**Double-level feed-through terminal block, 2.5 mm²**

**Who and why**
- Panel builders join field wires in control cabinets and are short of rail. They want two separate circuits per slice, each with one wire in and one out.
- Machines vibrate, and nobody goes back to retighten.

**Volume, cost and maker**
- 2 million a year; factory cost at most €0.30.
- We are a connector maker with moulding, press, machining and assembly shops. Suppliers offer fasteners, castings, turned parts, strip, resin, plating and springs.

**Must fit**
- Rail TH 35-7.5 (IEC 60715): 35 mm wide, lips 1 mm thick.
- Copper wire 0.5 to 2.5 mm², solid, bare stranded or ferruled; stripped 10 mm; insulation up to 4.1 mm; ferrule collar 4.7 mm. Entry gauge A2, 2.8 x 2.0 mm.
- The fitter's screwdriver, 0.6 x 3.5 mm, used from the front.
- Our jumpers: 5.1 mm pitch; channel 2.6 mm wide and 6.8 deep; contact slot 2.2 x 1.0 mm. One per level.
- Our level link: contact slot 1.6 x 1.0 mm.
- Our 5 mm snap-in markers and our 0.8 x 2.3 mm test probe, at every wire.
- An end plate, drawn later, finishes each row.

**Limits**
- 90 mm long, 60 mm high from the mounting plate, 13 g.

**Duty**
- 500 V, 6 kV impulse, pollution degree 3: clearance 5.5 mm, creepage 6.3 mm.
- 20 A per level with at most 45 K rise; 300 A for 1 s.
- 50 N pull on a 2.5 mm² wire.
- -40 to 100 °C; self-extinguishing plastic.
- Finger-safe from the front in a finished row.

**Service**
- Goes onto the rail by hand. Comes off with the screwdriver, at no more than 40 N.
- One damaged block can be replaced within a row.

## Design

**What 5.1 mm leaves**

The jumper pitch fixes the thickness, and most of the difficulty starts there. A 3.5 mm blade, a 4.7 mm ferrule collar and copper for 300 A all have to lie within 5.1 mm. The other loads are a 50 N pull on each wire and vibration with no retightening.

I first consider a closed box with a wall on both faces. With 0.65 mm under the bars, the same in a cover and 0.15 mm of play, the copper can be 3.65 mm wide. Beside a 1.0 mm jumper slot in 0.76 mm strip, that leaves 2.0 mm². A cover is also one more piece against a €0.30 target. So the housing is a tray with one closed face, and the next block or the end plate closes the open one. The bars can then be 4.3 mm wide, with 2.5 mm² beside the slot.

The collar seat is 4.84 mm across, which leaves 0.26 mm for two walls. I shift its axis to 2.35 mm from the closed face. That gives 0.33 mm on the open side, and the seat breaks through the closed face, where the neighbour's wall completes it. An axis at 2.15 mm would keep 0.53 mm on the open side, but leave only 4.57 mm across the thickness and pinch a 4.7 mm collar by 0.13 mm. The price is a creepage path to the next block, which I have to watch.

**Holding the wire**

A screw clamp relies on a set torque, and the brief rules out going back to it. A push-in leaf spring is quick with solid or ferruled wire, but bare fine strands buckle and still need the screwdriver. It also needs a frame to take its reaction.

I choose a tension clamp. A looped spring has a window in its cross leg, which passes over an upright copper tongue. The loop tries to open and pulls the window's outer edge against the tongue's outer face. A blade squeezes the loop, the window slides outward, and the wire drops through beside the copper. When the blade leaves, the spring pulls the wire against the copper. The force closes through spring, wire and bar, so creep in the plastic can't slacken it.

The spring is 301 stainless strip, 0.35 x 4.2 mm. Its window is 3.0 mm wide and opens 2.4 mm clear of the copper, so the 2.8 x 2.0 gauge passes. I estimate 18 N on a 2.5 mm² wire in +C1900 temper and 15 N in softer strip. With friction of 0.3 on two faces, 18 N holds only about 11 N of pull. The rest of the 50 N must come from bite, so I emboss a 0.1 mm ridge on the copper and leave the window's sheared edge sharp.

**Two levels, both reached from the front**

If the upper clamps sat directly over the lower ones, they would block the lower wires and the blade. So the levels form steps. The upper tier ends 19.6 mm from the centre. The left lower clamp has its datum at 18.9 mm, and its tool shaft starts 1.95 mm further out, which clears the tier by about 1.2 mm.

The right one also needs a jumper channel on its datum, 1.3 mm to each side. At 18.9 mm that channel would cut into the upper tier, so this datum goes to 21.6 mm. Moving the left one out to match would add 2.7 mm of copper and length for nothing.

The undersides of the bars are 16.2 mm apart, and the lower one is 10.3 mm above the rail's lips.

**Copper for 300 A**

Brass is cheaper and stamps well. At 2.5 mm², 300 A is 120 A/mm². For copper the one-second rise without cooling is 1.72e-8 x (1.2e8)² / 3.45e6 = 72 K. Brass, at about 6.5e-8 ohm-metres, rises close to 290 K, which could melt the polyamide around it. So both bars are ETP copper.

The narrowest place in the current's path is the tongue: 2.8 x 0.76 = 2.1 mm², or about 100 K by the same sum. The full current crosses it only at its root, beside the ridge.

The lower bar's path is about 74 mm long. At 3.27 mm² that is 0.39 milliohm, or 0.16 W at 20 A, before slots and contacts.

Both bars have the same ends, so one spring pattern serves all four clamps. Each end cranks inward above the clamp to clear the wire funnel, and its tip goes into a notch in the roof, where a pull on the wire is taken. The last 1.7 mm taper to 1.2 mm wide, to keep distance from a ferrule in the next block.

**A foot without extra pieces**

A separate sliding foot with its own spring would work, but it adds pieces and assembly. The cost target decides for a latch moulded with the housing. A fixed hook reaches 2.8 mm under one lip. On the other side a shoe hangs on three slanted struts that swing as a parallelogram, so its nose stays level.

The struts are 8.1 mm high. At the open face they are 0.72 mm thick at the ends and about 0.5 at the waist, and draft adds 0.09 mm by the closed face. For 1.35 mm of travel a plain 0.81 mm strut would strain 3 x 0.81 x 1.35 / 8.1² = 5.0%. With the waist I estimate up to 4%, still to be tested, which needs conditioned polyamide. I estimate 28 N at the screwdriver.

**Making it by the million**

The housing is injection-moulded in PA6 V0. The mould opens across the thickness, with 0.5° of draft. One slide from the top forms every wire, tool, test and jumper shaft, so each of them narrows downward. Lumps are pocketed out, for even walls and for mass.

The bars are made from tinned strip in progressive dies, pierced, notched, embossed and bent. The tin isn't in the model yet, which shows plain copper. The inner bend radius is 0.65 mm on 0.76 mm strip. The springs are pierced flat and formed round mandrels on a multi-slide, with radii of at least 1.4 mm, four times the thickness. At 8 million a year, a dedicated tool for them is easy to justify. I buy resin and strip, and no finished components.

**Putting it together**

Each bar gets its two springs first: squeeze, pass the window over the cranked tip, let go. Preload then holds the spring on. The housing lies open face up. The lower unit is pressed in, then the upper, with the loops going over stop posts. Crush ribs grip each bar with 0.1 mm of interference above and below. Finally each clamp is opened once to its stop, which presets the spring, and the block is tested electrically.

**Check against the brief**

- Length and height: met, 79.5 mm of 90, and 54.2 mm of 60 from the mounting plate.
- Pitch: met, 5.1 mm. The locating pegs stand 1 mm beyond the closed face. They enter the neighbour's sockets, but at the end of a row the bracket must clear them.
- Mass: met. I carry 9.7 g as the rated figure; the pieces as drawn come to about 11 g against 13 g allowed, so the rated figure has to be raised.
- Cost: not costed; material, machine time and assembly must be priced against €0.30 before release. The missing cover, the moulded latch and the single spring pattern serve it.
- Rail: met. The recess is 35.3 mm, and the nose holds about 1 mm under the lip.
- Wires and gauge A2: met for bare ends, with a 3.0 x 2.4 mm opening. Insulation of 4.1 mm stops on a step, and a wire stripped 10 mm then ends about 2.5 mm past the ridge.
- Ferrules: met as drawn for the 4.7 mm collar. Against the neighbour's wall the seat has 2.35 + 2.40 = 4.75 mm across the thickness at its foot, and 4.77 mm at its mouth. That is only 0.05 mm to spare, so mouldings must be measured, and the filling of the 0.33 mm wall on the open side is to be tested.
- Screwdriver: met; the shaft is at least 3.68 mm wide for the 3.5 mm blade. A blade leaning inboard can land on the spring's flat shoulder and must be straightened.
- Jumpers, link, markers and probe: met. There are channels 2.6 mm wide and 6.8 mm deep, slots of 2.2 x 1.0 and 1.6 x 1.0 mm, two marker grooves on each shoulder, and test shafts no smaller than 1.0 x 2.5 mm. The link passes through the upper jumper slot, so a block can't take both there.
- Clearance and creepage: met between levels, with about 15 mm from bar to bar and at least 7 mm beside a jumper in the lower channel, and to the rail, with about 10 mm. To the next block: to be tested. The worst path, round the collar seat, would be an estimated 6.5 mm with 0.53 mm of wall on the open side. The 0.33 mm wall may take up to 0.2 mm from it, which leaves 6.3 mm against 6.3: no margin to claim before mouldings are measured. If they fall short, the bars' tips must taper further.
- 6 kV impulse, 45 K rise, 300 A and holding under vibration: to be tested.
- 50 N pull: to be tested, and the largest risk. It depends on the bite. If one 1.2 x 0.76 mm tip took it all, the roof would see 55 N/mm², so the ribs over the bar's base must share it. How much they take is to be worked out before release, and they must grow if it is too little.
- -40 to 100 °C and self-extinguishing: V0 grade chosen; the latch is to be tested cold and dry, and needs longer or thinner struts if it cracks.
- Finger-safe: met once the open face is covered. The bars' tips lie 5.2 mm down narrow shafts.
- Fitting by hand, and release within 40 N: to be tested; 28 N estimated for release.
- Replacing one block: met, with conditions. The pegs tie neighbours together, so the end bracket is loosened and the row slid about 2 mm apart first. That bares a neighbour's bars, so the row must be dead before it is parted, and jumpers across the gaps pulled.

design.py (build123d, millimetres) builds the pieces and their assembly, and ends with product, the parts list, where each made piece names the folder of its shop programs. Its other words: joins: how the copies of a body hold; flexible: thin and springy; stops: copies that meet at the end of a range; order: each copy with the way it comes from, and how far; show: about six seconds of the product at work; stands: false if it is held, hung or bolted down; mounted: what a wall, door or bench holds; limbs: a latch, tab or flap that bends as part of its piece; yearly: how many are made in a year; spec: the ratings, loads, sizes and flows of such a product; tools: tool points with their payload.

FILE: design.py
"""Double-level feed-through terminal block with four tension clamps: 2.5 mm2, 500 V, 20 A.

Pieces are drawn lying on the closed face: X along the block, Y up from the feet, Z through the thickness.
Outlines are (x, y, corner radius). Those of a clamp are measured outward from its datum, and up from the bar's underside.
"""
from math import degrees, radians, tan

from build123d import *


STANDING, HANGING = (Align.CENTER, Align.CENTER, Align.MIN), (Align.CENTER, Align.CENTER, Align.MAX)

# Housing
PITCH = 5.1  # thickness
BACK, BED, LEDGE = 0.8, 0.65, 1.3  # back wall: in general, under bars and springs, beside wire and tongue
DRAFT = 0.5
UPPER, LOWER = 33.2, 17.0  # undersides of the bars
LEFT, RIGHT = -18.9, 21.6  # datums of the lower clamps
CLAMPS = [(0, UPPER, -1), (0, UPPER, 1), (LEFT, LOWER, -1), (RIGHT, LOWER, 1)]  # datum, and the way outward
UPPER_LEFT, UPPER_RIGHT, LOWER_LEFT, LOWER_RIGHT = CLAMPS
JUMPERS = [(0, UPPER), (RIGHT, LOWER)]
ROOF, HORN_TOP, CHAMBER_TOP = 17.9, 20.2, 10.2
CHANNEL_HALF, CHANNEL_FLOOR = 1.3, 13.4  # jumper channel
BASE, RIM, DECK, DECK_UNDER = 12.0, 12.9, 16.25, 15.4  # both faces of the bottom rim and of the rib above it
SOCKET_D, SOCKET_AT, BASE_SOCKET_AT = 2.5, (13.8, 3.2), (5.05, -2.9)
PEG_D, PEG_LENGTH, PEG_CHAMFER = 2.4, 1.0, 0.4  # pegs find the neighbour's sockets; end brackets hold the row
BOSS_AT, BOSS_D = (3.8, 28.4), 4.5
BOSS_CORE_D, BOSS_CORE_DEPTH = 2.8, 4.1  # cored from behind
DISC_AT, DISC_D, DISC_HIGH = (0, 11.8), 7.2, 0.2  # thickening of the back wall
PAD_D, MARK_D, ROOF_MARK_D, TIP_MARK_D, MARK_DEPTH = 1.6, 1.3, 3.0, 0.9, 0.05  # ejector pads and their marks
SEAM_AT, SEAM_L, SEAM_W = (12.8, 13.8), 7.0, 0.2  # line of a mould insert on the upper roof
POST_U = 6.85
# Wire entry: gauges A2 and B2 of IEC 60947-1, above them insulation of 4.1, and the 4.7 collar of a DIN 46228-4 ferrule
FUNNEL_U, MOUTH = 10.7, ROOF + 0.1
FUNNEL = [(2.65, [(1.55, 9.5), (1.58, 12.7)]), (2.55, [(1.3, 11.2), (1.95, 12.7), (1.99, 16.3)]),
          (2.35, [(1.4, 15.1), (2.4, 16.2), (2.42, MOUTH)])]  # each stage: its axis from the closed face, then (radius, height)
# Rectangular shafts, section by section: (from, to, back, front, height)
COLLAR_GAP = [(-1.75, 1.75, 0, 1, 15.8), (-1.8, 1.8, 0, 1, MOUTH)]  # beside the collar, the neighbour's wall closes the entry
TEST_SHAFT = [(6.55, 7.55, 1.5, 4.0, 12.7), (6.5, 7.65, 1.1, 4.1, MOUTH)]  # leads a probe to the bar's tip
TOOL_SHAFT = [(2.65, 5.6, 0.71, 4.39, 10.0), (2.25, 5.8, 0.69, 4.41, 12.5),
              (1.95, 5.87, 0.64, 4.46, HORN_TOP + 0.2)]  # for a blade 0.6 x 3.5, DIN 5264, and its round shank
JUMPER_SHAFT = [(-1.13, 1.13, 2.2, 3.4, 5.0), (-1.21, 1.21, 1.2, 4.4, CHANNEL_FLOOR + 0.2)]  # narrows to the slot in the bar

# Foot for the top-hat rail TH 35-7.5, IEC 60715
RAIL_X, RECESS, RAIL_TOP, LIP, KEEL = 0.65, 35.3, 6.7, 1.0, 7.2
SEAT_LEFT, SEAT_RIGHT = RAIL_X - RECESS / 2, RAIL_X + RECESS / 2
NOSE_REACH, NOSE_TOP, HOOK_REACH = 1.45, 5.85, 2.8
SOLE, SHOE_TOP = 0.05, 3.9
STRUT_X, STRUT_PITCH, STRUT_LEAN, STRUT_END, STRUT_WAIST = -34.75, 7.35, 1.6, 0.72, 0.5
STRUT_FOOT, STRUT_ROOT = 4.6, 11.4  # the struts bend between these heights
LATCH_TRAVEL = 1.35  # the nose has then risen 0.4, and its crest stops on the prong of the rail's shoulder

# Current bars
BAR_T, BAR_R = 0.76, 0.65
BAR_W, TONGUE_W = 4.3, 2.8
TIP_W, TIP_L = 1.2, 1.7  # the tongue's end tapers, for creepage to a ferrule in the neighbour's entry
MID = BED + BAR_W / 2  # middle plane of bars and springs
UPRIGHT, BAR_SHOULDER = 9.55, 8.1  # outer face of the upright, and where it narrows to the tongue
BAR_END = [UPRIGHT - BAR_R - BAR_T, (90, BAR_R, 8.3), (58, BAR_R, 0.8), (-58, BAR_R, 0.8)]  # straight, then (bend, inner radius, straight)
NICKS, BASE_NICK, NICK = (1.8, 5.9), 7.8, 0.2  # nicks in the edges: heights on the upright, place on the base, depth
CARRIER = 7.0  # a nick lies at each side of where the bar was cut from its strip
SLOT_W, JUMPER_SLOT, LINK_SLOT = 1.0, 2.2, 1.6  # for a jumper's pin and the level link's tip; 2.5 mm2 stay beside them
UPPER_BAR = (0, 0, [(0, JUMPER_SLOT)])  # datums of the two clamps, and each slot's place and length
LOWER_BAR = (LEFT, RIGHT, [(0, LINK_SLOT), (RIGHT, JUMPER_SLOT)])
SEAT_SIDE = [(-0.04, BED), (0, 4.6), (0.2, PITCH)]  # room on each side of a bar, from its bed to the lead-in
CRUSH = 0.2  # each pair of crush ribs is this much closer than the bar's thickness
CRUSH_U, CRUSH_W, CRUSH_TOP = {UPPER: 2.0, LOWER: 3.4}, 0.4, 4.4  # a pair at each clamp, over and under the bar
TIP_RIB = (7.78, 12.85, 12.6)  # place, foot and crest of a crush rib on the bar's tip: a wire's pull goes straight into the roof
RIDGE_AT, RIDGE_L, RIDGE_W, RIDGE_H = 8.3, 1.2, 0.9, 0.1  # contact ridge, which bites the wire opposite the window's edge

# Tension spring
SPRING_T = 0.35
SPRING_W, SPRING_TONGUE_W, WINDOW_W = 4.2, 2.0, 3.0
WINDOW_L = 3.85  # with 2.4 clear over the ridge, its far end meets the fixed leg's tongue, so that the loop can't be overbent
SPRING_TIP, SPRING_TONGUE, SPRING_BOW = (UPRIGHT - BAR_T - SPRING_T / 2, 9.7), 1.0, 3.5
SPRING = [2.55, (2 * SPRING_BOW, 15, 2.55), (-162, 1.45, 4.9), (-97.5, 1.4, 2.0), (-19, 8, 2.25)]  # fixed leg, back, cross leg, tail
SPRING_GRIP = 0.04  # the window's edge is drawn this far into the tongue that it presses on
SPRING_PRELOAD = 6  # degrees that the loop is formed wider; one stroke to the stop at assembly presets it, and about 4.5 stay
LOOP_AT, LOOP_TOP, OPENING = (7.2, -0.3), 2.2, 16.1

# Outlines of the housing: first those that repeat at each clamp, then the middle, the base and the feet
HORN = [(CHANNEL_HALF, CHANNEL_FLOOR, 0.15), (CHANNEL_HALF, HORN_TOP, 0.3), (3.3, HORN_TOP, 0.9), (4.5, ROOF, 0.3)]
SHOULDER = [  # with two snap grooves for markers
    (13.5, ROOF, 0.4), (14.8, 15.7, 0.3), (14.5, 15.2, 0.3), (14.8, 14.6, 0.4), (14.1, 14.0, 0.2), (13.4, 14.2, 0.3),
    (13.4, 13.2, 0.8), (14.0, 12.4, 0.4), (15.8, 13.1, 0.7), (16.4, 11.8, 0.6), (15.6, 11.2, 0.3), (15.1, 11.1, 0.3),
    (15.1, 10.4, 0.8), (15.8, 9.3, 0.3), (16.4, 9.7, 0.2), (16.4, 10.1, 0.2), (17.2, 10.3, 0.5), (17.7, 9.9, 0.3),
    (18.3, 9.8, 0.4), (19.6, 7.5, 0.8)]
GROOVE_WEB = [(13.1, 14.4, 0), (13.8, 14.4, 0), (16.8, 9.2, 0), (15.3, 9.2, 0), (14.6, 11.8, 0), (13.1, 12.4, 0)]
CHAMBER = [
    (1.4, CHAMBER_TOP, 0.45), (9.5, CHAMBER_TOP, 0), (11.7, 9.6, 0.5), (12.9, 9.6, 0.2), (13.4, 11.5, 0.4), (14.3, 11.5, 0.4),
    (14.3, 9.7, 0.8), (15.2, 8.3, 0.4), (14.2, 7.4, 0.3), (12.2, 8.0, 0), (9.7, 8.6, 0), (9.7, 0.3, 0), (4.5, 0.3, 0), (3.9, 5.7, 8)]
WIRE_POCKET = [(9.3, 2.65, 0), (11.7, 2.65, 0.1), (12.2, 7.9, 0.5), (13.2, 7.9, 0), (13.2, 9.2, 0), (9.3, 9.2, 0)]
ROOF_NOTCH = [
    (6.85, 10, 0), (6.85, 11.9, 0), (6.42, 11.9, 0.15), (6.42, 12.85, 0.1), (8.05, 12.85, 0.15), (8.05, 12.1, 0.3), (9.35, 11.3, 0.3), (9.7, 10, 0)]
POST_SIDE = [(0.85, 8.65, 0.85), (1.0, 7.3, 0.9), (0.35, 6.4, 1.5), (0.35, 4.8, 1.5), (1.0, 3.5, 0.9), (0.85, 2.05, 0.85)]
POST_LEAD_IN = (0.7, 2.8)  # outboard of and below this point the post slopes away, to lead the spring on
SIDE_POCKET = [(17.6, 8.0, 0.5), (16.9, 8.3, 0.3), (12.9, 6.1, 0.45), (12.9, 5.25, 0.4), (15.85, 5.25, 2)]
UPPER_LEFT_POCKET = [(15.85, 1.9, 0.4), (18.85, 1.9, 0.4), (18.85, 8.0, 0.8)]
UPPER_RIGHT_POCKET = [(15.85, 1.9, 0.4), (19.5, 1.9, 0.5), (19.5, 3.3, 0.5), (18.85, 3.9, 0.5), (18.85, 8.0, 0.8)]
LOWER_POCKET = [(15.85, 1.15, 2), (13.1, 1.15, 0.8), (12.4, 1.5, 0.3), (11.3, 0.8, 0.4), (11.3, DECK - LOWER, 0.4),
                (17.0, DECK - LOWER, 0.4), (17.15, 4.4, 8), (18.95, 7.4, 0.4), (18.5, 8.0, 0.3)]
BEND_POCKET = [(7.1, DECK - LOWER, 0.15), (10.5, DECK - LOWER, 0.3), (10.5, 1.9, 0.1), (7.1, 1.9, 0)]
SEAT_POCKET = [(3.8, DECK - LOWER, 0.15), (6.25, DECK - LOWER, 0.15), (6.25, 0.5, 0), (3.8, 0.5, 0)]
JUMPER_POCKET = [(1.75, 0.3, 0), (1.75, 1.5, 0.5), (3.4, 3.2, 0.3), (3.0, 5.15, 0.3)]
UPPER_BED = [(9.7, -0.75, 0), (9.7, 0.5, 0)]
CRADLE = [(7.0, 0.2, 0), (7.0, -1.65, 0.1), (2.3, -1.65, 0), (2.3, -6.15, 0.1), (1.4, -6.15, 0.1), (1.4, 0.2, 0), (2.3, 0.2, 0),
          (2.3, -0.75, 0.25), (6.15, -0.75, 0.25), (6.15, 0.2, 0)]
BOSS_NECK = [(2.0, 29.5, 0), (2.0, 31.7, 0), (3.8, 31.7, 0), (3.2, 31.5, 0.4), (3.2, 30.7, 0.4), (3.8, 30.5, 0)]
LINK_LUG = [(0.8, 0.6, 0), (1.6, 0.6, 0), (2.65, 4.6, 0.1), (1.85, 4.6, 0.1)]  # guides the level link into the lower bar
LINK_CUP = [(2.0, 11.35, 0.3), (2.0, LOWER + 0.2, 0), (2.85, LOWER + 0.2, 0), (2.85, DECK, 0.2), (6.65, DECK, 0.15),
            (6.65, DECK_UNDER, 0.15), (2.85, DECK_UNDER, 0), (2.85, 10.5, 0.1)]
UPPER_TIER_UNDER = [(13.2, 1.1, 1), (12.2, 1.6, 0.3), (11.3, 1.6, 0), (10.6, 1.85, 0), (9.0, 1.85, 0), (9.0, 0.4, 0)]
MAIN_CAVITY = [
    (19.6, 34.3, 0), (19.6, 23.0, 0), (18.4, 23.0, 0), (18.4, 17.5, 0), (24.55, 17.5, 0), (24.55, 13.2, 0.5), (23.0, 10.75, 0.4),
    (19.5, 10.75, 0.4), (18.9, RIM, 0.9), (14.85, RIM, 0.1), (14.85, 8.05, 3), (-6.6, 8.05, 0.3), (-7.5, 9.0, 0.3), (-7.5, 12.4, 1.8),
    (-11.0, 13.7, 0.7), (-11.1, 11.9, 0.3), (-13.9, 8.2, 0.4), (-15.4, 7.85, 0.5), (-17.0, 8.3, 0.4), (-14.85, 10.8, 1),
    (-14.85, RIM, 1.3), (-21.85, RIM, 0.4), (-21.85, DECK_UNDER, 0.4), (-18.8, DECK_UNDER, 0), (-18.8, DECK, 0), (-21.85, DECK, 0.1),
    (-21.85, 17.5, 0), (-18.8, 17.5, 0), (-18.8, 18.6, 0), (-20.9, 18.6, 0.3), (-22.3, 20.2, 0.3), (-21.7, 23.2, 8), (-19.6, 26.6, 1.2),
    (-20.2, 28.4, 1), (-20.55, 29.1, 0.3), (-20.35, 33.3, 0.3), (-19.8, 33.6, 0.3), (-19.4, 34.3, 0.3)]
LOWER_BED = [(-21.7, DECK + 0.1, 0), (24.4, DECK + 0.1, 0), (24.4, 17.5, 0), (18.3, 17.5, 0), (18.3, 18.6, 0),
             (-18.7, 18.6, 0), (-18.7, 17.5, 0), (-21.7, 17.5, 0)]
BASE_POCKETS = [
    [(-35.9, DECK_UNDER, 0.4), (-26.0, DECK_UNDER, 0.4), (-26.0, RIM, 0), (-35.0, RIM, 0.3), (-35.9, 13.8, 0.4)],
    [(28.8, DECK_UNDER, 0.4), (39.0, DECK_UNDER, 0.4), (39.8, 13.5, 0.4), (39.4, RIM, 0.3), (28.8, RIM, 0)],
    [(-34.6, 0.9, 0.9), (-34.6, 2.85, 0.9), (-21.2, 2.85, 0.6), (-21.2, 1.7, 0.5), (-21.9, 0.9, 0.3)],  # shoe
    [(-20.3, 0.9, 0.4), (-20.0, 3.3, 0.4), (-17.5, 3.3, 0.4), (-18.7, 0.9, 0.5)]]  # nose
SHOE_HEEL = [(-35.2, SHOE_TOP, 1), (-35.5, 2.0, 0.45), (-36.7, 2.0, 0.45), (-37.1, 5.15, 0.5), (-38.25, 5.15, 0.5), (-38.25, 1.1, 1.5),
             (-37.0, SOLE, 1)]  # with the notch for a screwdriver
SHOE_NOSE = [  # lead-in, catch, and a steep crest that meets the lip's corner: the struts stay 0.2 bent and wedge the rail into the hook
    (-18.6, SOLE, 1.2), (-16.6, 2.5, 4), (SEAT_LEFT + NOSE_REACH, 5.3, 0.2), (-16.5, 5.5, 0.2), (-16.85, NOSE_TOP, 0.08), (-16.95, 5.2, 0.3),
    (-18.1, 4.2, 0.8)]
UNDERSIDE = [
    (-15.8, BASE, 0.7), (-15.8, 10.9, 0.7), (-18.4, 7.9, 2), (-18.7, 5.92, 0.1), (-18.3, 5.92, 0.1), (-18.22, 6.35, 0.1), (SEAT_LEFT, 6.1, 0.15),
    (SEAT_LEFT, KEEL, 0.1), (-16.3, KEEL, 0.3), (-15.8, RAIL_TOP, 0.3), (-15.0, RAIL_TOP, 0.3), (-14.5, KEEL, 0.3), (-13.7, KEEL, 0.4),
    (-10.0, BASE, 1), (-8.35, BASE, 0.9), (-8.35, KEEL, 0.8), (14.0, KEEL, 0.2), (14.8, RAIL_TOP, 0.3), (15.65, RAIL_TOP, 0.3),
    (15.65, 7.5, 0.3), (14.5, 7.65, 0.2), (14.5, 8.4, 0.4), (15.65, 10.0, 1.5), (15.65, BASE, 0.7), (17.3, BASE, 0.7), (17.5, KEEL, 0.4)]
HOOK = [(SEAT_RIGHT, 7.0, 0.2), (SEAT_RIGHT, RAIL_TOP - LIP, 0.2), (SEAT_RIGHT - HOOK_REACH, 4.7, 1.2), (SEAT_RIGHT - HOOK_REACH, SOLE, 0.9),
        (17.25, SOLE, 0.6), (17.25, 1.1, 0.4), (16.5, 1.5, 0.4), (16.5, 4.1, 0.4), (20.1, 5.4, 0.2), (20.1, 7.3, 0.4), (19.0, 8.2, 0.4),
        (19.0, 9.95, 0.4), (23.3, 9.95, 0.4), (24.8, BASE, 0.4)]
RIGHT_END = [(40.7, BASE, 0.2), (40.8, 13.0, 0.3), (39.3, 16.2, 6), (39.35, 20.8, 8)]
LEFT_END = [(-36.7, 20.6, 12), (-36.55, 14.5, 2), (-36.7, BASE, 0.5)]
FOOT_WEBS = [
    [(16.2, 0.6, 0), (17.0, 0.2, 0), (19.6, 1.2, 0.6), (21.3, 9.9, 0.7), (22.4, 10.3, 0), (18.7, 10.3, 0), (18.7, 5.4, 0), (16.2, 4.3, 0)],
    [(-37.3, 1.6, 0), (-35.0, 1.6, 0), (-35.0, SHOE_TOP, 0), (-37.3, SHOE_TOP, 0)]]
PADS = [(-26.3, 13.0), (29.2, 13.0), (-29.8, 1.0), (0, 8.1), (18.5, 34.7), (-11.3, 35.0), (11.3, 35.0),
        (-2.35, 31.5), (2.35, 31.5), (-2.4, 20.0), (2.4, 20.0), (-2.95, 15.3), (2.95, 15.3)]
MARKS = [(-35.5, 1.0), (-20.9, 0.8), (-19.7, 4.0), (-17.8, 7.0), (-18.5, 12.2), (-33.2, 12.2), (-35.9, 12.7), (13.8, 7.9), (18.2, 11.9),
         (16.3, 0.8), (40.0, 12.7), (-2.4, 52.2), (2.4, 52.2), (24.1, 36.0), (0, 41.0), (RIGHT, 24.8), (-30.2, 18.8), (32.9, 18.8)]
CLAMP_MARKS = [(13.9, 15.7), (15.4, 12.05), (17.2, 9.0), (12.9, 7.05), (3.4, 1.8), (POST_U, 7.7), (POST_U - 0.1, 3.5)]
ROOF_MARKS, TIP_MARKS = [(9.7, 15.0), (3.7, 14.4)], [(-37.65, 4.6)]


def at(clamp, points):
    """A clamp's points, in their place in the housing."""
    x, y, way = clamp
    return [(x + way * u, y + v, *rest) for u, v, *rest in points]


def both_sides(x, y, half):
    return at((x, y, 1), half) + at((x, y, -1), half)[::-1]


def shape(points):
    with BuildSketch(mode=Mode.PRIVATE) as sketch:
        with BuildLine():
            FilletPolyline([p[:2] for p in points], radius=[p[2] for p in points], close=True)
        make_face()
    return sketch.face()


def drafted(points, floor, top=PITCH, pocket=False):
    """A rib or pocket of this outline at its top, with draft toward the open face."""
    prism = Solid.extrude(shape(points).moved(Pos(Z=floor)), (0, 0, top - floor))
    walls = [f for f in prism.faces() if abs(f.normal_at().Z) < 0.5]
    return prism.draft(walls, Plane.XY.offset(top), -DRAFT if pocket else DRAFT)


def pin(d, length):
    """A round boss or hole, d across at its narrow upper end."""
    return Solid.make_cone(d / 2 + length * tan(radians(DRAFT)), d / 2, length)


def strut_side(n, side):
    """One side of a latch strut, from the shoe up."""
    x = STRUT_X + n * STRUT_PITCH
    return [(x + side * STRUT_END / 2, SHOE_TOP, 0.6), (x + (STRUT_LEAN + side * STRUT_WAIST) / 2, (SHOE_TOP + BASE) / 2, 20),
            (x + STRUT_LEAN + side * STRUT_END / 2, BASE, 0.6)]


def housing_outline():
    latch = strut_side(0, -1)[:0:-1] + SHOE_HEEL + SHOE_NOSE + [(strut_side(2, 1)[0][0] + 0.1, SHOE_TOP, 0.9)] + strut_side(2, 1)[1:]
    step = at((RIGHT, LOWER, -1), [HORN[0], (CHANNEL_HALF, HORN_TOP, 0.1), (RIGHT - SHOULDER[-1][0], HORN_TOP, 0)])
    return (latch + UNDERSIDE + HOOK + RIGHT_END + at(LOWER_RIGHT, HORN + SHOULDER)[::-1] + step
            + at(UPPER_RIGHT, HORN + SHOULDER)[::-1] + at(UPPER_LEFT, HORN + SHOULDER)
            + [(-SHOULDER[-1][0], LOWER + ROOF, 0)] + at(LOWER_LEFT, SHOULDER) + LEFT_END)


def shaft(clamp, sections):
    x, y, way = clamp
    with BuildPart(mode=Mode.PRIVATE) as core:
        for u0, u1, z0, z1, v in sections:
            with BuildSketch(Plane.XZ.offset(-y - v)), Locations((x + way * (u0 + u1) / 2, (z0 + z1) / 2)):
                Rectangle(u1 - u0, z1 - z0)
        loft(ruled=True)
    return core.part


def shafts():
    """The rooms that open through the roofs, for wires, screwdriver, test probe and jumpers."""
    with BuildPart(mode=Mode.PRIVATE) as funnel:
        for z, profile in FUNNEL:
            with BuildSketch(Plane.XY.offset(z)):
                Polygon((0, profile[0][1]), *profile, (0, profile[-1][1]), align=None)
            revolve(axis=Axis((0, 0, z), (0, 1, 0)))
        add(shaft((0, 0, 1), COLLAR_GAP))
        split(bisect_by=Plane.XY)
    return ([Pos(x + way * FUNNEL_U, y) * funnel.part for x, y, way in CLAMPS]
            + [shaft(clamp, sections) for clamp in CLAMPS for sections in (TOOL_SHAFT, TEST_SHAFT)]
            + [shaft((x, y, 1), JUMPER_SHAFT) for x, y in JUMPERS])


def post(clamp):
    """The stop inside a spring's loop."""
    x, y, way = clamp
    corner, = at(clamp, [(POST_U + POST_LEAD_IN[0], POST_LEAD_IN[1], PITCH)])
    with BuildPart(mode=Mode.PRIVATE) as stop:
        add(drafted(both_sides(x + way * POST_U, y, POST_SIDE), BED))
        for slope in (0, 3, -2), (-3 * way, 0.25, -1):
            split(bisect_by=Plane(corner, z_dir=slope))
    return stop.part


def crush_rib(clamp, u, foot, crest):
    """A V-shaped rib that bears on a bar, with a lead-in toward the open face."""
    x, y, way = clamp
    with BuildPart(mode=Mode.PRIVATE) as rib:
        with BuildSketch(Plane.XY.offset(BED)), Locations((x + way * u, y)):
            Polygon((-CRUSH_W / 2, foot), (0, crest), (CRUSH_W / 2, foot), align=None)
        extrude(amount=CRUSH_TOP - BED)
        split(bisect_by=Plane((0, y + foot, CRUSH_TOP), z_dir=(0, 3 if foot > crest else -3, -1)))
    return rib.part


def make_housing():
    sockets = [p for c in CLAMPS for p in at(c, [SOCKET_AT])] + [p for c in CLAMPS[2:] for p in at(c, [BASE_SOCKET_AT])]
    main_cavity = MAIN_CAVITY + at(UPPER_LEFT, UPPER_TIER_UNDER) + at(UPPER_RIGHT, UPPER_TIER_UNDER)[::-1]
    pockets = [main_cavity, *BASE_POCKETS, at(UPPER_LEFT, SIDE_POCKET + UPPER_LEFT_POCKET), at(UPPER_RIGHT, SIDE_POCKET + UPPER_RIGHT_POCKET),
               *[at(c, SIDE_POCKET + LOWER_POCKET) for c in CLAMPS[2:]]]
    beds = [*[at(c, CHAMBER) for c in CLAMPS], *[at(c, p) for c in CLAMPS[2:] for p in (BEND_POCKET, SEAT_POCKET)],
            both_sides(0, UPPER, JUMPER_POCKET), at(LOWER_RIGHT, JUMPER_POCKET + [(-2.3, 5.15, 0.2), (-2.3, 0.3, 0)]),
            both_sides(0, UPPER, UPPER_BED), LOWER_BED]
    ribs = [*[at(c, CRADLE) for c in CLAMPS[:2]], *[at((0, LOWER, way), LINK_LUG) for way in (-1, 1)], both_sides(0, 0, LINK_CUP), BOSS_NECK]
    with BuildPart() as housing:
        add(drafted(housing_outline(), 0))
        add([drafted(p, 0, BACK) for p in FOOT_WEBS + [at(c, GROOVE_WEB) for c in CLAMPS]])
        # windows between the latch struts
        add([drafted(strut_side(n, 1) + strut_side(n + 1, -1)[::-1], 0, pocket=True) for n in (0, 1)], mode=Mode.SUBTRACT)
        for floor, outlines in (BACK, pockets), (BED, beds), (LEDGE, [at(c, p) for c in CLAMPS for p in (WIRE_POCKET, ROOF_NOTCH)]):
            add([drafted(p, floor, pocket=True) for p in outlines], mode=Mode.SUBTRACT)
        # low rib and thickening of the back wall, then what stands on it
        with Locations((LEFT, DECK_UNDER, BACK)):
            Box(RIGHT + SEAT_POCKET[0][0] - LEFT, DECK - DECK_UNDER, LEDGE - BACK, align=Align.MIN)
        with Locations((*DISC_AT, BACK)):
            Cone(DISC_D / 2, DISC_D / 2 - DISC_HIGH, DISC_HIGH, align=STANDING)
        add([drafted(p, BED) for p in ribs] + [post(c) for c in CLAMPS])
        with Locations(*PADS):
            add(pin(PAD_D, PITCH))
        with Locations(BOSS_AT):
            add(pin(BOSS_D, PITCH))
            add(pin(BOSS_CORE_D, BOSS_CORE_DEPTH), mode=Mode.SUBTRACT)
        # seats of the bars
        for (left, right, _), level in (UPPER_BAR, UPPER), (LOWER_BAR, LOWER):
            with BuildSketch(Plane.YZ.offset(left - UPRIGHT)):
                Polygon(*[(level + BAR_T + room, z) for room, z in SEAT_SIDE], *[(level - room, z) for room, z in SEAT_SIDE[::-1]], align=None)
            extrude(amount=right - left + 2 * UPRIGHT, mode=Mode.SUBTRACT)
        for foot, crest in (-CRUSH / 4, CRUSH / 2), (BAR_T + CRUSH / 4, BAR_T - CRUSH / 2):
            add([crush_rib(c, CRUSH_U[c[1]], foot, crest) for c in CLAMPS])
        add([crush_rib(c, *TIP_RIB) for c in CLAMPS])
        with Locations(*[Pos(x, y, PITCH) * Rot(180, 0, 0) for x, y in sockets]):
            add(pin(SOCKET_D, PITCH - BACK), mode=Mode.SUBTRACT)
        with Locations(*[Pos(x, y) * Rot(180, 0, 0) for x, y in sockets]):
            add(pin(PEG_D, PEG_LENGTH))
        chamfer(housing.edges().group_by(Axis.Z)[0], PEG_CHAMFER)
        add(shafts(), mode=Mode.SUBTRACT)
        for d, spots, by_clamps in (MARK_D, PADS + MARKS, CLAMP_MARKS), (ROOF_MARK_D, [], ROOF_MARKS), (TIP_MARK_D, TIP_MARKS, []):
            with Locations(*[(x, y, PITCH) for x, y in spots + [p for c in CLAMPS for p in at(c, by_clamps)]]):
                Cone(d / 2 - 1.5 * MARK_DEPTH, d / 2, MARK_DEPTH, align=HANGING, mode=Mode.SUBTRACT)
        with BuildSketch(Plane.XY.offset(PITCH)), Locations(*both_sides(0, UPPER, [SEAM_AT])):
            Rectangle(SEAM_W, SEAM_L)
        extrude(amount=-MARK_DEPTH, taper=45, mode=Mode.SUBTRACT)
    return housing.part


def strip(start, heading, runs, thickness):
    """The edge of a bent strip, from the start and heading of its middle line."""
    with BuildSketch(mode=Mode.PRIVATE) as edge:
        with BuildLine():
            ends = []
            for side in (-thickness / 2, thickness / 2):
                line = first = PolarLine(Vector(start) + Vector(0, side).rotate(Axis.Z, heading), runs[0], heading)
                for angle, radius, length in runs[1:]:
                    arc = JernArc(line @ 1, line % 1, radius + thickness / 2 - (side if angle > 0 else -side), angle)
                    line = PolarLine(arc @ 1, length, direction=arc % 1)
                ends.append((first @ 0, line @ 1))
            for pair in zip(*ends):
                Line(*pair)
        make_face()
    return edge.face()


def bar(left, right, slots):
    """A U of copper strip between two clamp datums."""
    with BuildPart() as piece:
        with BuildSketch():
            end = strip((0, BAR_T / 2), 0, BAR_END, BAR_T)
            add([Pos(right, 0) * end, Pos(left, 0) * end.mirror(Plane.YZ)])
            if right > left:
                with Locations((left, 0)):
                    Rectangle(right - left, BAR_T, align=Align.MIN)
        extrude(amount=BAR_W / 2, both=True)
        with BuildSketch(Plane.YZ):
            with Locations(*[(BAR_SHOULDER + 5, way * (TONGUE_W / 2 + 1)) for way in (-1, 1)]):
                RectangleRounded(10, 2, 0.3)
            with Locations(*[(v, way * BAR_W / 2) for v in NICKS for way in (-1, 1)]):
                RegularPolygon(NICK, 4)
            tip = end.bounding_box().max.Y
            corner = Polygon((tip - TIP_L, TONGUE_W / 2), (tip, TIP_W / 2), (tip, TONGUE_W / 2), align=None)
            mirror(corner, about=Plane.XZ)
        extrude(amount=right + 2 * UPRIGHT, both=True, mode=Mode.SUBTRACT)
        with BuildSketch(Plane.XZ):
            for x, length in slots:
                with Locations((x, 0)):
                    RectangleRounded(length, SLOT_W, 0.3)
            nicks = [left - BASE_NICK, right + BASE_NICK, *[(left + right) / 2 + way * (CARRIER / 2 + NICK) for way in (-1, 1)]]
            with Locations(*[(x, way * BAR_W / 2) for x in nicks for way in (-1, 1)]):
                RegularPolygon(NICK, 4)
        extrude(amount=-BAR_T, mode=Mode.SUBTRACT)
        for datum, way in (left, -1), (right, 1):
            for depth, mode in (0, Mode.ADD), (BAR_T, Mode.SUBTRACT):  # the ridge is embossed: a hollow lies behind it
                with BuildSketch(Plane((datum + way * (UPRIGHT - depth), RIDGE_AT, 0), x_dir=(0, 0, 1), z_dir=(way, 0, 0))):
                    Rectangle(RIDGE_L + 2 * RIDGE_H, RIDGE_W + 2 * RIDGE_H)
                extrude(amount=RIDGE_H, taper=45, mode=mode)
    return piece.part


def make_upper_bar():
    return bar(*UPPER_BAR)


def make_lower_bar():
    return bar(*LOWER_BAR)


def make_spring():
    heading = -90 - SPRING_BOW
    shoulder = Vector(SPRING_TIP) + Vector(SPRING_TONGUE, 0).rotate(Axis.Z, heading)
    with BuildPart() as spring:
        with BuildSketch():
            add(strip(shoulder, heading, [SPRING[0] - SPRING_TONGUE, *SPRING[1:]], SPRING_T))
        extrude(amount=SPRING_W / 2, both=True)
        with BuildSketch(Plane.XZ.offset(-shoulder.Y + 1)), Locations((UPRIGHT - SPRING_GRIP - WINDOW_L / 2, 0)):
            RectangleRounded(WINDOW_L, WINDOW_W, 0.15)
        extrude(amount=-3, mode=Mode.SUBTRACT)
        # the fixed leg: its tongue stands in the window beside the bar's, and its shoulders keep the cross leg from diving
        for start, length, width in (SPRING_TIP, SPRING_TONGUE, SPRING_TONGUE_W), (shoulder, SPRING[0] - SPRING_TONGUE, SPRING_W):
            with BuildSketch():
                add(strip(start, heading, [length], SPRING_T))
            extrude(amount=width / 2, both=True)
    return spring.part


if __name__ == "__main__":
    stand = Rot(90, 0, 0)
    spring = make_spring()
    assembly = Compound(children=[
        stand * make_housing(),  # Housing-1
        stand * Pos(0, UPPER, MID) * make_upper_bar(),  # Upper bar-1
        stand * Pos(0, LOWER, MID) * make_lower_bar(),  # Lower bar-1
        *[stand * Pos(x, y, MID) * Rot(0, 90 - 90 * way, 0) * spring for x, y, way in CLAMPS],  # Spring
    ])


def clamp_limbs(n, x, y, way):
    """Both legs of a spring bend: the bowed fixed leg a little, the back as far as the post."""
    return [{"name": f"leg {n}", "of": f"Spring-{n}", "box": [[8, LOOP_TOP, -3], [9, SPRING_TIP[1] - 0.55, 3]],
             "at": [x + way * SPRING_TIP[0], -MID, y + LOOP_TOP], "axis": [0, -way, 0], "range": [0, 1]},
            {"name": f"clamp {n}", "of": f"Spring-{n}", "box": [[3, LOOP_TOP, -3], [13, 10, 3]],
             "at": [x + way * LOOP_AT[0], -MID, y + LOOP_AT[1]], "axis": [0, way, 0], "range": [0, OPENING]}]


def latch_limbs():
    """The three struts swing as a parallelogram, so that the shoe moves about a far axis and stays level."""
    # the struts bend in an S, fast at both ends; they alone carry the shoe, which rises as it lets go
    far, feet = 100, [STRUT_X + n * STRUT_PITCH for n in range(3)]
    struts = [{"name": f"strut {n}", "of": "Housing-1", "box": [[x - 0.9, STRUT_FOOT, -1], [x + 2.2 if n < 3 else -18.8, STRUT_ROOT, 6]],
               "at": [x + 0.9 * STRUT_LEAN, -MID, STRUT_ROOT], "axis": [0, 1, 0], "range": [0, round(degrees(LATCH_TRAVEL / (STRUT_ROOT - STRUT_FOOT)), 1)]}
              for n, x in enumerate(feet, 1)]
    return struts + [{"name": "shoe", "of": "Housing-1", "box": [[-39, -1, -1], [-15, NOSE_TOP, 6]],
                      "at": [feet[1] + 0.1 * far, -MID, STRUT_FOOT + far], "axis": [0, 1, 0], "range": [0, round(degrees(LATCH_TRAVEL / far), 2)]}]


def hook_on(n):
    """A spring comes down inboard of the bar's tip, squeezed 0.7 for its window to pass the crank, and is let go."""
    return {"put": [f"Spring-{n}"], "path": [[-1.7 * CLAMPS[n - 1][2], 0, 2.2], [0, 0, 12]]}


product = {
    "name": "Double-level feed-through terminal block",
    "yearly": 2000000,
    "pieces": {
        "Housing": {"folder": "housing", "material": "PA6 V0", "finish": "#cdc6b2 plastic"},
        "Upper bar": {"folder": "upper_bar", "material": "copper ETP", "finish": "copper"},
        "Lower bar": {"folder": "lower_bar", "material": "copper ETP", "finish": "copper"},
        # 1.4310 +C1900, stress-relieved: 18 N on a 2.5 mm2 wire; the shop's softer temper takes more set and gives 15 N
        "Spring": {"folder": "spring", "material": "stainless spring steel 301", "finish": "stainless steel", "flexible": True},
    },
    "joins": [["Upper bar-1", "Housing-1", "press"], ["Lower bar-1", "Housing-1", "press"],
              # each window snaps over the cranked tip of its bar, and the spring's own preload holds it on the tongue
              ["Spring-1", "Upper bar-1", "snap"], ["Spring-2", "Upper bar-1", "snap"],
              ["Spring-3", "Lower bar-1", "snap"], ["Spring-4", "Lower bar-1", "snap"]],
    "limbs": [limb for n, clamp in enumerate(CLAMPS, 1) for limb in clamp_limbs(n, *clamp)] + latch_limbs(),
    # the post stops the spring's back just as the window's far end meets the fixed leg's tongue, which is the harder stop
    "stops": [{"joint": f"clamp {n}", "at": OPENING, "between": [f"clamp {n}", "Housing-1"]} for n in (1, 2, 3, 4)],
    "order": [
        {"group": "lower unit", "steps": [{"put": ["Lower bar-1"]}, hook_on(3), hook_on(4)]},
        {"group": "upper unit", "steps": [{"put": ["Upper bar-1"]}, hook_on(1), hook_on(2)]},
        {"put": ["Housing-1"]},
        {"put": ["@lower unit"], "from": [0, -1, 0], "travel": 8},
        {"put": ["@upper unit"], "from": [0, -1, 0], "travel": 8}],
    "show": [
        {"move": {limb["name"]: limb["range"][1] for limb in latch_limbs()}, "seconds": 1},
        {"move": {limb["name"]: 0 for limb in latch_limbs()}, "seconds": 0.5},
        {"move": {"clamp 3": OPENING, "clamp 4": OPENING}, "seconds": 1.4}, {"move": {"clamp 3": 0, "clamp 4": 0}, "seconds": 0.9},
        {"move": {"clamp 1": OPENING, "clamp 2": OPENING}, "seconds": 1.4}, {"move": {"clamp 1": 0, "clamp 2": 0}, "seconds": 0.9}],
    "stands": False, "mounted": ["Housing-1"],
    "spec": {"size": [79.5, PITCH + PEG_LENGTH, 53.4], "grams": 9.7, "volts": 500, "amps": 20, "hz": 50, "ka": 0.3, "bil_kv": 6, "watts_lost": 0.77,
             "loads": [{"on": "Upper bar-1", "newtons": 50, "way": [0, 0, 1]}, {"on": "Lower bar-1", "newtons": 50, "way": [0, 0, 1],
                       "at": [RIGHT + UPRIGHT, -MID, LOWER + BAR_SHOULDER]}],
             "mates": [["Housing-1", "DIN foot"]],
             "swap": {"pull": [0, 0, 1], "grip": "Housing-1", "release": "shoe", "live": False, "tools": True}},  # it tilts off about the hook
}
